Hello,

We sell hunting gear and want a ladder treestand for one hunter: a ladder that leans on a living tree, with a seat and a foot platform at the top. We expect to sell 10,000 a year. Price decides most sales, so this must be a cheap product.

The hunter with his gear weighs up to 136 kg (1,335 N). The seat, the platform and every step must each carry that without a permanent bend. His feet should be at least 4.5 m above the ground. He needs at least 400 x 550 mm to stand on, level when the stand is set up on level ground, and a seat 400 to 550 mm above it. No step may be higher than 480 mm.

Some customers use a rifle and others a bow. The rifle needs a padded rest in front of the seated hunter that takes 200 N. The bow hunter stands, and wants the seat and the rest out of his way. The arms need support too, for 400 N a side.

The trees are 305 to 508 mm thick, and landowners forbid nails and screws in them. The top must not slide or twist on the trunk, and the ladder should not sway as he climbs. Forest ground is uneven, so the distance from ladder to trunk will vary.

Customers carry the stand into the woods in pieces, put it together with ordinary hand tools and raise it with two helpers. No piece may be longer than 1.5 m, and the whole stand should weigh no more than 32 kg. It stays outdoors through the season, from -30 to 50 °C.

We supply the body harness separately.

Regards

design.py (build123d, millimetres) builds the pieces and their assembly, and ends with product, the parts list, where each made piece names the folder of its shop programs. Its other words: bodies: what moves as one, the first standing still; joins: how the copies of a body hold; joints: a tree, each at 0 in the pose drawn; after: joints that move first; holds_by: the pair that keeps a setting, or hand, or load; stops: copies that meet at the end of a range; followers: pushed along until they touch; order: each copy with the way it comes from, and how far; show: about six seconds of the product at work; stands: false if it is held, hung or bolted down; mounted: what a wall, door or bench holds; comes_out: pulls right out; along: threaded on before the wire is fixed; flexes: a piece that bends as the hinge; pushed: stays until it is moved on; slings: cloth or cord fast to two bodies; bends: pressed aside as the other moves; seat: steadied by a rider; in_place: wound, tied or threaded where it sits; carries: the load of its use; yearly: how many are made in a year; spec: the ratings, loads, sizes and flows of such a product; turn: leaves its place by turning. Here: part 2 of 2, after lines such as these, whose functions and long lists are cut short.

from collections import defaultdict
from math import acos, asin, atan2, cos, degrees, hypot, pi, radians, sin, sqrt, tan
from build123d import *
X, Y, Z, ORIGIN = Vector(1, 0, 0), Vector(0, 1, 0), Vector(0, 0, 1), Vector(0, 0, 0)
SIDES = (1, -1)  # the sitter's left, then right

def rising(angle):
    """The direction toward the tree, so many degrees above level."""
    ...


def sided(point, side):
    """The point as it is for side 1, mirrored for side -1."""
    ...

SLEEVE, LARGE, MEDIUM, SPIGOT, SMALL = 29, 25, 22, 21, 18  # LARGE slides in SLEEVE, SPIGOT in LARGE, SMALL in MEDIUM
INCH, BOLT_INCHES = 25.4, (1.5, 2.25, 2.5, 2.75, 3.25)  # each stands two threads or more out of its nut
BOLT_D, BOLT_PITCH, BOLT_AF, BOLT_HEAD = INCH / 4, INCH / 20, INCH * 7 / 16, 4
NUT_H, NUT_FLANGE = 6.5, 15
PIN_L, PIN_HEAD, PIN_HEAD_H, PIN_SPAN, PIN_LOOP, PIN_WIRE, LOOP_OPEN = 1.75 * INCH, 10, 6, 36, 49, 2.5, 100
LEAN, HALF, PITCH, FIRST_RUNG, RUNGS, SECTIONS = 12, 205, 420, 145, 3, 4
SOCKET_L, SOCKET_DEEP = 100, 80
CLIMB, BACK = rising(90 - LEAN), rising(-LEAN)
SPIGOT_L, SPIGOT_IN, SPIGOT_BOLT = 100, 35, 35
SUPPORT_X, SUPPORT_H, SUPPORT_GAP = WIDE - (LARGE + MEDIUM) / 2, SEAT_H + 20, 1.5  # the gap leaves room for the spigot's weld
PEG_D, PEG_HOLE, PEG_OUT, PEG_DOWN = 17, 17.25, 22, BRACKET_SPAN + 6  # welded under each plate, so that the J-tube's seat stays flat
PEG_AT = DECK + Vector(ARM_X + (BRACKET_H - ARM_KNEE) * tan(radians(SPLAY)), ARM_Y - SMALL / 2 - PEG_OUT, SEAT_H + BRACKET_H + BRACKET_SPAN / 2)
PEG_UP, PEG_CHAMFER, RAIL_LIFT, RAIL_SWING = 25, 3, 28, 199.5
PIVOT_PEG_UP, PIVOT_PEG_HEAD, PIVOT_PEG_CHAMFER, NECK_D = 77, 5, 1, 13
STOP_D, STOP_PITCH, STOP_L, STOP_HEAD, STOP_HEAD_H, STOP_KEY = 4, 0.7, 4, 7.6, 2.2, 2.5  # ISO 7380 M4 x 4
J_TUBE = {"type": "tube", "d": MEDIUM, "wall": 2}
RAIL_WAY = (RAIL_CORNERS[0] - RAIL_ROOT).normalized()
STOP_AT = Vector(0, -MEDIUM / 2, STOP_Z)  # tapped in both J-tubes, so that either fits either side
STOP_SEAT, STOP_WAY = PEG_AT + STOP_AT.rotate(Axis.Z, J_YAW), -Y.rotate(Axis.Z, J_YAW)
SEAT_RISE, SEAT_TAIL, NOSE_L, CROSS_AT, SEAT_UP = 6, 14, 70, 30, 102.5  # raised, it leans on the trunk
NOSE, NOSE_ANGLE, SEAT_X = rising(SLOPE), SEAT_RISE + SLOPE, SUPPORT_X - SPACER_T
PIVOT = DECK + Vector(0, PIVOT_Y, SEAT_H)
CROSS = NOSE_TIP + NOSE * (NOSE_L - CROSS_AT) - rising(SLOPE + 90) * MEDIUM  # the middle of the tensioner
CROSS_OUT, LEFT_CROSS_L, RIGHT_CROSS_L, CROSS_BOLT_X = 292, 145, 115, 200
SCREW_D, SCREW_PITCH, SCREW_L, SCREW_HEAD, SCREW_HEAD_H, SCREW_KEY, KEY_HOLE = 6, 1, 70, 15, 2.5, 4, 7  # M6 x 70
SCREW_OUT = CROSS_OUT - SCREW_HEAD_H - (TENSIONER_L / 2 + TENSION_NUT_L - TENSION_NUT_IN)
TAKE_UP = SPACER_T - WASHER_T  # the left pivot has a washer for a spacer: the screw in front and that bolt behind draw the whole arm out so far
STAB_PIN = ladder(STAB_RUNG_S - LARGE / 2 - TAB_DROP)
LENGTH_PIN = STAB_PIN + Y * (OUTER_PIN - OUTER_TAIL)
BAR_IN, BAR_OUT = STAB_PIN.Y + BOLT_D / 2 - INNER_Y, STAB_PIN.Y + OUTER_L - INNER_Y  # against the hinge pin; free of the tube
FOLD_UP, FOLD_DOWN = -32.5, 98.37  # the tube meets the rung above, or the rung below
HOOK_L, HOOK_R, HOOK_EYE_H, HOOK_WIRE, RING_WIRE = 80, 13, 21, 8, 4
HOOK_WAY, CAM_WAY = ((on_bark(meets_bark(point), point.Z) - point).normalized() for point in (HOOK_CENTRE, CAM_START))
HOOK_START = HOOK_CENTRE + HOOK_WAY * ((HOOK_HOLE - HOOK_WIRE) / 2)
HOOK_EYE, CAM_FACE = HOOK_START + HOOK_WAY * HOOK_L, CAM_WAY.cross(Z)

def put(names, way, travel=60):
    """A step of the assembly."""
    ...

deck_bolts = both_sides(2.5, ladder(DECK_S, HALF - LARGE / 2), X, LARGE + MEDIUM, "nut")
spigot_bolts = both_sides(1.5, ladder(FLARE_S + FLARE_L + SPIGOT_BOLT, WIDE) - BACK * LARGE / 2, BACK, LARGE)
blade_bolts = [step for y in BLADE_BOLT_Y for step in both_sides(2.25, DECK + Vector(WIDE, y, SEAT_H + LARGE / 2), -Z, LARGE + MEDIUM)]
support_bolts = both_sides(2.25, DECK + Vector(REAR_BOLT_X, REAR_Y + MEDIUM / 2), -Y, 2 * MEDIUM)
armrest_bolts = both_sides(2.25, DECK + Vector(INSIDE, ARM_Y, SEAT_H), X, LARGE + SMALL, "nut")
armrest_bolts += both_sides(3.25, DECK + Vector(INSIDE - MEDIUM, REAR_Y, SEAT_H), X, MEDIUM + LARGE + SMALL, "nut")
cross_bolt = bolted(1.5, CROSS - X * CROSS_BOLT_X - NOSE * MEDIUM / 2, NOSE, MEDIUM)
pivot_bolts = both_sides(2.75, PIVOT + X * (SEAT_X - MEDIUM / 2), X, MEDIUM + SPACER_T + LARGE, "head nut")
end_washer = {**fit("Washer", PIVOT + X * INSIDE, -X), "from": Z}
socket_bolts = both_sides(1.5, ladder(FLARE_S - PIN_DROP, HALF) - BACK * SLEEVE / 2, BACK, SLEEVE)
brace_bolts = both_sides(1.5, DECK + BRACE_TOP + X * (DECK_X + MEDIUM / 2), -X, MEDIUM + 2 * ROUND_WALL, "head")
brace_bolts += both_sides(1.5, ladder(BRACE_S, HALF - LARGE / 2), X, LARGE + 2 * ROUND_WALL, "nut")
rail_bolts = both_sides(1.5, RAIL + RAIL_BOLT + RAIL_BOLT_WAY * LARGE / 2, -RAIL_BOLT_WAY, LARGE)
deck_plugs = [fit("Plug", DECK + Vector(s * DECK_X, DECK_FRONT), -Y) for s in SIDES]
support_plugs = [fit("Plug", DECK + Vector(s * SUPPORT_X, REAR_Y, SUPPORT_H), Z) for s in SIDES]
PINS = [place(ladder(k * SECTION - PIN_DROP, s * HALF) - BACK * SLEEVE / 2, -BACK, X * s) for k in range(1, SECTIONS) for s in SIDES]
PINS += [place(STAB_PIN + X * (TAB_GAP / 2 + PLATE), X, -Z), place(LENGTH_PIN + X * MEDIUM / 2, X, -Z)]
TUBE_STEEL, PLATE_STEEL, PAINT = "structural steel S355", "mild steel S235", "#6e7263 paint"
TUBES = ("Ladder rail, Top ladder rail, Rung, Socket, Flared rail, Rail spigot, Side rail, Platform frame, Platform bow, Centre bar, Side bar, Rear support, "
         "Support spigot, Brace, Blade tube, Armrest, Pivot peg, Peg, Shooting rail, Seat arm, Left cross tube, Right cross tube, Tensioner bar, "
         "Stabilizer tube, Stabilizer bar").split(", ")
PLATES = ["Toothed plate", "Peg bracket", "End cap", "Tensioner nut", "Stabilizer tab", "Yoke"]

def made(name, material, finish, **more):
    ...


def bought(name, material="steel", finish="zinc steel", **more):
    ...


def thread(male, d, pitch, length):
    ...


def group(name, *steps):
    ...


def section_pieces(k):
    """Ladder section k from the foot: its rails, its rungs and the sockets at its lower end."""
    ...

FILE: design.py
def section_group(k):
    rails, rungs, sockets = section_pieces(k)
    steps = [{"put": rails[:1]}, put(rungs, -X), put(rails[1:], -X)] + [put(sockets, -CLIMB)] * bool(k)
    return group(f"section {k + 1}", *steps, *[put("Stabilizer tab-1, Stabilizer tab-2", -CLIMB)] * (k == 1))


def pinned(*numbers):
    return [put(f"Lock pin-{n}, Lock pin loop-{n}", Plane(PINS[n - 1]).z_dir) for n in numbers]


def copies(steps):
    return [name for step in steps for name in step["put"]]


BARS, PAIR = ["Centre bar-1", "Side bar-1", "Side bar-2"], (1, 2)
BRACKETS, PEGS = {i: [f"Peg bracket-{2 * i - k}" for k in (1, 0)] for i in PAIR}, {1: "Pivot peg-1", 2: "Peg-1"}
WELDS = [(rail, rung) for k in range(SECTIONS) for rail in section_pieces(k)[0] for rung in section_pieces(k)[1]]  # all MIG

WELDS += [pair for k in range(SECTIONS) for pair in zip(section_pieces(k)[0], section_pieces(k)[2])]
WELDS += [pair for i in PAIR for pair in (
    (f"Flared rail-{i}", f"Socket-{6 + i}"), (f"Flared rail-{i}", f"Rail spigot-{i}"), ("Blade tube-1", f"Toothed plate-{i}"),
    ("Rung-5", f"Stabilizer tab-{i}"))]
WELDS += [(bracket, other) for i in PAIR for bracket in BRACKETS[i] for other in (f"Armrest-{i}", PEGS[i])]
WELDS += [(frame, other) for frame in ("Platform frame-1", "Platform bow-1") for other in BARS + ["Mesh-1"]] + [(bar, "Mesh-1") for bar in BARS]
WELDS += [("Platform frame-1", "Platform bow-1"), ("Rear support-2", "Support spigot-1"), ("Seat arm-1", "Left cross tube-1"),
          ("Seat arm-2", "Right cross tube-1"), ("Left cross tube-1", "End cap-1"), ("Tensioner bar-1", "Tensioner nut-1"), ("Stabilizer bar-1", "Yoke-1")]
PINNED = [socket for k in range(SECTIONS) for socket in section_pieces(k)[2]] + ["Stabilizer tube-1"]
PLUGGED = ["Platform frame-1"] * 2 + ["Rear support-1", "Rear support-2", "Right cross tube-1", "Seat arm-1", "Seat arm-2"]
RATING, TURN = 1335, 360 / SCREW_PITCH  # 300 lb; degrees of the tension screw for 1 mm

product = {
    "name": "Ladder treestand",
    "yearly": 10000,

    "pieces": {
        **{name: made(name, TUBE_STEEL, PAINT) for name in TUBES},
        **{name: made(name, PLATE_STEEL, PAINT) for name in PLATES},
        "J-tube": made("J-tube", TUBE_STEEL, PAINT, threads=[{"male": False, "d": STOP_D, "pitch": STOP_PITCH, "from": STOP_AT, "to": STOP_AT + Y * J_TUBE["wall"]}]),
        "Seat fabric": made("Seat fabric", "fabric", "black fabric"),
        "Mesh": bought("raised expanded steel 1-1/2 in No. 9, ASTM F1267, sheared to size", PLATE_STEEL, PAINT),  # bought bare, coated with the platform
        "Armrest foam": bought("closed-cell foam tube 20 x 48, cut to 9 in", "foam", "black foam"),
        "Rail foam": bought("closed-cell foam tube 23 x 48, cut to 58 in", "foam", "black foam"),
        **{f"Bolt {n} in": bought(f"hex bolt 1/4-20 x {n} in, grade 5", threads=thread(True, BOLT_D, BOLT_PITCH, -n * INCH))
           for n in BOLT_INCHES},  # only the last 3/4 in is threaded, and every nut seats within it
        "Locknut": bought("flanged locknut 1/4-20", threads=thread(False, BOLT_D, BOLT_PITCH, NUT_H)),
        "Tension screw": bought("flat-domed socket screw M6 x 70, fully threaded", threads=thread(True, SCREW_D, SCREW_PITCH, -SCREW_L)),
        "Stop screw": bought("button head screw M4 x 4, ISO 7380, with a locking patch", threads=thread(True, STOP_D, STOP_PITCH, -STOP_L)),
        "Washer": bought("plastic washer 1/4 in, 6.8 x 18 x 1.6, wide, nylon", "pa66", "yellow plastic"),
        "Spacer": bought("round spacer 1/4 in x 8, bore 6.8, outside 18, nylon", "pa66", "yellow plastic"),
        "Plug": bought("ribbed plug for square tube 22 x 22", "polyethylene", "black plastic"),
        "Lock pin": bought("wire lock pin 1/4 in, 1-1/4 in usable"),
        "Lock pin loop": bought("wire lock pin 1/4 in, 1-1/4 in usable", "spring steel", flexible=True),
        "Trunk": bought("tree trunk, 430 mm", "pine", "oak", prop=True),  # a living tree of 305 to 508 mm, not sold with the stand
        "Ratchet strap": bought("ratchet strap 25 mm x 6 ft with S-hooks, 300 lb working load", "polyester webbing", "black fabric", flexible=True),
        "Ratchet": bought("ratchet strap 25 mm x 6 ft with S-hooks, 300 lb working load"),
        "Strap hook": bought("ratchet strap 25 mm x 6 ft with S-hooks, 300 lb working load"),
        "Cam strap": bought("cam-buckle strap 25 mm x 8 ft", "polyester webbing", "black fabric", flexible=True),
        "Cam buckle": bought("cam-buckle strap 25 mm x 8 ft", "zinc"),
        # on the largest trunk a cross strap's run and hitches take 5.2 m, which leaves 0.9 m to reeve, pull and tie off
        "Left cross strap": bought("double-ring strap 25 mm x 20 ft", "polyester webbing", "black fabric", flexible=True),
        "Right cross strap": bought("double-ring strap 25 mm x 20 ft", "polyester webbing", "black fabric", flexible=True),
        "Strap rings": bought("double-ring strap 25 mm x 20 ft"),
    },
    "bodies": {
        "stand": [],
        "seat": ["Seat arm-2", "Right cross tube-1", "Tensioner bar-1", "Tensioner nut-1", "Seat fabric-1", "Plug-5", "Plug-7", *copies(cross_bolt)],
        "left arm": ["Seat arm-1", "Left cross tube-1", "End cap-1", "Plug-6"],
        "screw": ["Tension screw-1"],
        "stabilizer": ["Stabilizer tube-1", "Lock pin-7", "Lock pin loop-7"],
        "bar": ["Stabilizer bar-1", "Yoke-1"],
        "length pin": ["Lock pin-8"],
        "loop": ["Lock pin loop-8"],
        "rail": ["J-tube-1", "J-tube-2", "Shooting rail-1", "Rail foam-1", "Stop screw-1", *copies(rail_bolts)],
    },
    "joins": [
        *[[a, b, "weld"] for a, b in WELDS],
        *[[f"Plug-{i + 1}", tube, "press"] for i, tube in enumerate(PLUGGED)],
        *[[f"Armrest foam-{i}", f"Armrest-{i}", "press"] for i in PAIR], ["Rail foam-1", "Shooting rail-1", "press"],
        *[[f"Strap hook-{i}", f"Toothed plate-{i}", "linked"] for i in PAIR],
        *[[f"Lock pin-{i + 1}", tube, "linked"] for i, tube in enumerate(PINNED)],  # pin and shut loop make a ring through the hole
        ["Cam strap-1", "Stabilizer bar-1", "tie"],
        *[[f"{side} cross strap-1", tube, "tie"] for side, n in (("Left", 4), ("Right", 3)) for tube in ("Blade tube-1", f"Ladder rail-{n}")],
    ],
    "joints": [
        {"name": "flip", "type": "hinge", "on": "stand", "moves": "seat", "at": PIVOT, "axis": -X, "range": [0, SEAT_UP],
         "holds_by": "hand"},  # it lies on the side rails or leans on the trunk past centre; the locknuts' friction only brakes it
        {"name": "tension", "type": "screw", "on": "seat", "moves": "screw", "at": CROSS, "axis": X, "pitch": SCREW_PITCH,
         "range": [-TURN * SCREW_OUT, TURN * TAKE_UP]},  # screwed home to fit the fabric; unscrewed, its head pushes the end cap
        {"name": "spread", "type": "slide", "on": "seat", "moves": "left arm", "at": CROSS, "axis": X,
         "range": [0, TAKE_UP]},  # the left pivot's locknut is run up to follow it, and the fabric pulls it back
        {"name": "gate", "type": "turn-slide", "on": "stand", "moves": "rail", "at": PEG_AT, "axis": Z,
         "range": {"slide": [0, RAIL_LIFT], "turn": [0, RAIL_SWING]}, "after": {"gate.slide": RAIL_LIFT}, "holds_by": "hand"},
        {"name": "fold", "type": "hinge", "on": "stand", "moves": "stabilizer", "at": STAB_PIN, "axis": -X, "range": [FOLD_UP, FOLD_DOWN], "holds_by": "hand"},
        {"name": "unclip", "type": "hinge", "on": "length pin", "moves": "loop", "at": LENGTH_PIN + X * (MEDIUM + PIN_HEAD_H) / 2, "axis": -Y,
         "range": [0, LOOP_OPEN], "flexes": "Lock pin loop-8"},  # the other seven pins open alike
        {"name": "unpin", "type": "slide", "on": "stabilizer", "moves": "length pin", "at": LENGTH_PIN, "axis": X, "range": [0, PIN_L],
         "after": {"unclip": LOOP_OPEN}, "comes_out": True},
        {"name": "length", "type": "slide", "on": "stabilizer", "moves": "bar", "at": LENGTH_PIN, "axis": Y, "range": [BAR_IN, BAR_OUT],
         "after": {"unclip": LOOP_OPEN, "unpin": PIN_L, "fold": 40}, "comes_out": True, "holds_by": ["Lock pin-8", "Stabilizer bar-1"]},
    ],
    "stops": [
        {"joint": "flip", "at": 0, "between": ["Left cross tube-1", "Side rail-1"]},
        {"joint": "flip", "at": SEAT_UP, "between": ["Seat fabric-1", "Trunk-1"]},
        {"joint": "tension", "at": -TURN * SCREW_OUT, "between": ["Tension screw-1", "Tensioner nut-1"]},
        {"joint": "spread", "at": 0, "between": ["Seat arm-1", copies(pivot_bolts)[0]]},
        {"joint": "spread", "at": TAKE_UP, "between": ["Seat arm-1", *end_washer["put"]]},
        {"joint": "gate.slide", "at": 0, "between": ["J-tube-1", "Peg bracket-1"]},
        {"joint": "gate.slide", "at": RAIL_LIFT, "between": ["Stop screw-1", "Pivot peg-1"]},
        {"joint": "gate.turn", "at": RAIL_SWING, "between": ["Rail foam-1", "Trunk-1"]},
        {"joint": "fold", "at": FOLD_UP, "between": ["Stabilizer tube-1", "Rung-5"]},
        {"joint": "fold", "at": FOLD_DOWN, "between": ["Stabilizer tube-1", "Rung-4"]},
        {"joint": "length", "at": BAR_IN, "between": ["Stabilizer bar-1", "Lock pin-7"]},
    ],
    "followers": [{"joint": "spread", "between": ["End cap-1", "Tension screw-1"], "pushed": True}],
    "bends": [["Seat fabric-1", "Seat arm-1"]],
    "slings": [["Cam strap-1", "stand", "bar"]],  # it holds the bar level against the trunk, and is unbuckled before the bar is moved
    "order": [
        group("platform", {"put": ["Platform frame-1"]}, put("Platform bow-1", Z), put(BARS, Z), put("Mesh-1", Z), *deck_plugs),
        *[group(f"flare {i}", {"put": [f"Flared rail-{i}"]}, put(f"Socket-{6 + i}", -CLIMB), put(f"Rail spigot-{i}", CLIMB)) for i in PAIR],
        group("blade", {"put": ["Blade tube-1"]}, put("Toothed plate-1, Toothed plate-2", Z)),
        group("supports", {"put": ["Rear support-2"]}, put("Support spigot-1", X), put("Rear support-1", X, SPIGOT_L), *support_plugs),
        *[group(f"armrest {i}", {"put": [f"Armrest-{i}"]}, put(BRACKETS[i], -Y), put(PEGS[i], Z, 2 * PEG_DOWN),
                {"put": [f"Armrest foam-{i}"], "along": f"Armrest-{i}"}) for i in PAIR],
        group("left arm", {"put": ["Seat arm-1"]}, put("Left cross tube-1", -Z), put("End cap-1", X)),
        group("right arm", {"put": ["Seat arm-2"]}, put("Right cross tube-1", -Z)),
        group("tensioner", {"put": ["Tensioner bar-1"]}, put("Tensioner nut-1", X), put("Tension screw-1", X, SCREW_L)),
        group("seat", {"put": ["@left arm"]}, {"put": ["Seat fabric-1"], "along": "Seat arm-1"}, {"put": ["@right arm"], "along": "Seat fabric-1"},
              put("@tensioner", -X, 2 * CROSS_OUT + 10), *cross_bolt, put("Plug-5", -X), put("Plug-6, Plug-7", -NOSE)),
        group("rail", {"put": ["Shooting rail-1"]}, {"put": ["Rail foam-1"], "along": "Shooting rail-1"},
              *[put(f"J-tube-{i}", -sided(RAIL_WAY, s), 80) for i, s in zip(PAIR, SIDES)], *rail_bolts),
        *[section_group(k) for k in range(SECTIONS)],
        group("bar", {"put": ["Stabilizer bar-1"]}, put("Yoke-1", Y)),
        {"put": ["@platform"]}, put("@flare 1", -Y, 120), put("@flare 2", -Y, 120), *deck_bolts,
        put("Side rail-1, Side rail-2", CLIMB, SPIGOT_L), *spigot_bolts,
        put("@blade", Y, 200), *blade_bolts,
        put("@supports", -Z, SUPPORT_H + 40), *support_bolts,
        put("@armrest 1", X), put("@armrest 2", -X), *armrest_bolts,
        put("@seat", Z, 350), put("Spacer-1", Z), end_washer, *pivot_bolts,
        put("@section 4", -CLIMB, SOCKET_L), *socket_bolts,
        put("Brace-1, Brace-2", rising(-45), 120), *brace_bolts,
        put("@rail", Z, PIVOT_PEG_UP + 20), put("Stop screw-1", STOP_WAY, 20),
        *[step for k in (3, 2, 1) for step in (put(f"@section {k}", -CLIMB, SOCKET_L), *pinned(2 * k - 1, 2 * k))],
        put("Stabilizer tube-1", -Z), *pinned(7), put("@bar", Y, 250), *pinned(8),
        put("Trunk-1", Y, 300),
        # buckle, rings, hooks and ratchet come sewn to their webbing
        {"put": ["Cam strap-1"], "in_place": "tied"}, put("Cam buckle-1", CAM_FACE),
        *[{"put": [f"{side} cross strap-1"], "in_place": "tied"} for side in ("Right", "Left")],
        put("Strap rings-1", -X), put("Strap rings-2", X),
        *[{**put(f"Strap hook-{i}", sided(HOOK_WAY, s), 40),
           "turn": {"at": sided(HOOK_START + HOOK_WAY * HOOK_R, s), "axis": Z.cross(sided(HOOK_WAY, s)), "angle": 98}} for i, s in zip(PAIR, SIDES)],
        {"put": ["Ratchet strap-1"], "in_place": "tied"}, put("Ratchet-1", X),
    ],
    "show": [{"move": {"flip": SEAT_UP}, "seconds": 1.2}, {"move": {"gate.slide": RAIL_LIFT}, "seconds": 0.5},
             {"move": {"gate.turn": 120, "gate.slide": 0}, "seconds": 1.4}, {"move": {"gate.turn": 0, "gate.slide": RAIL_LIFT}, "seconds": 1.4},
             {"move": {"gate.slide": 0}, "seconds": 0.5}, {"move": {"flip": 0}, "seconds": 1.2}],
    "carries": [{"on": [name], "newtons": RATING} for name in ("Seat fabric-1", "Mesh-1", "Rung-8")],
    "stands": False,
    "mounted": ["Trunk-1", "Ladder rail-1", "Ladder rail-2"],  # the ground holds them: the tree by its roots, the rails by their trodden-in feet
    "spec": {"use": "outdoor", "celsius": [-30, 50],
             "loads": [{"on": "Rung-8", "newtons": RATING, "way": -Z}, {"on": "Mesh-1", "newtons": RATING, "way": -Z},
                       {"on": "Armrest-1", "newtons": 400, "way": -Z}, {"on": "Shooting rail-1", "newtons": 200, "way": -Z}]},
}
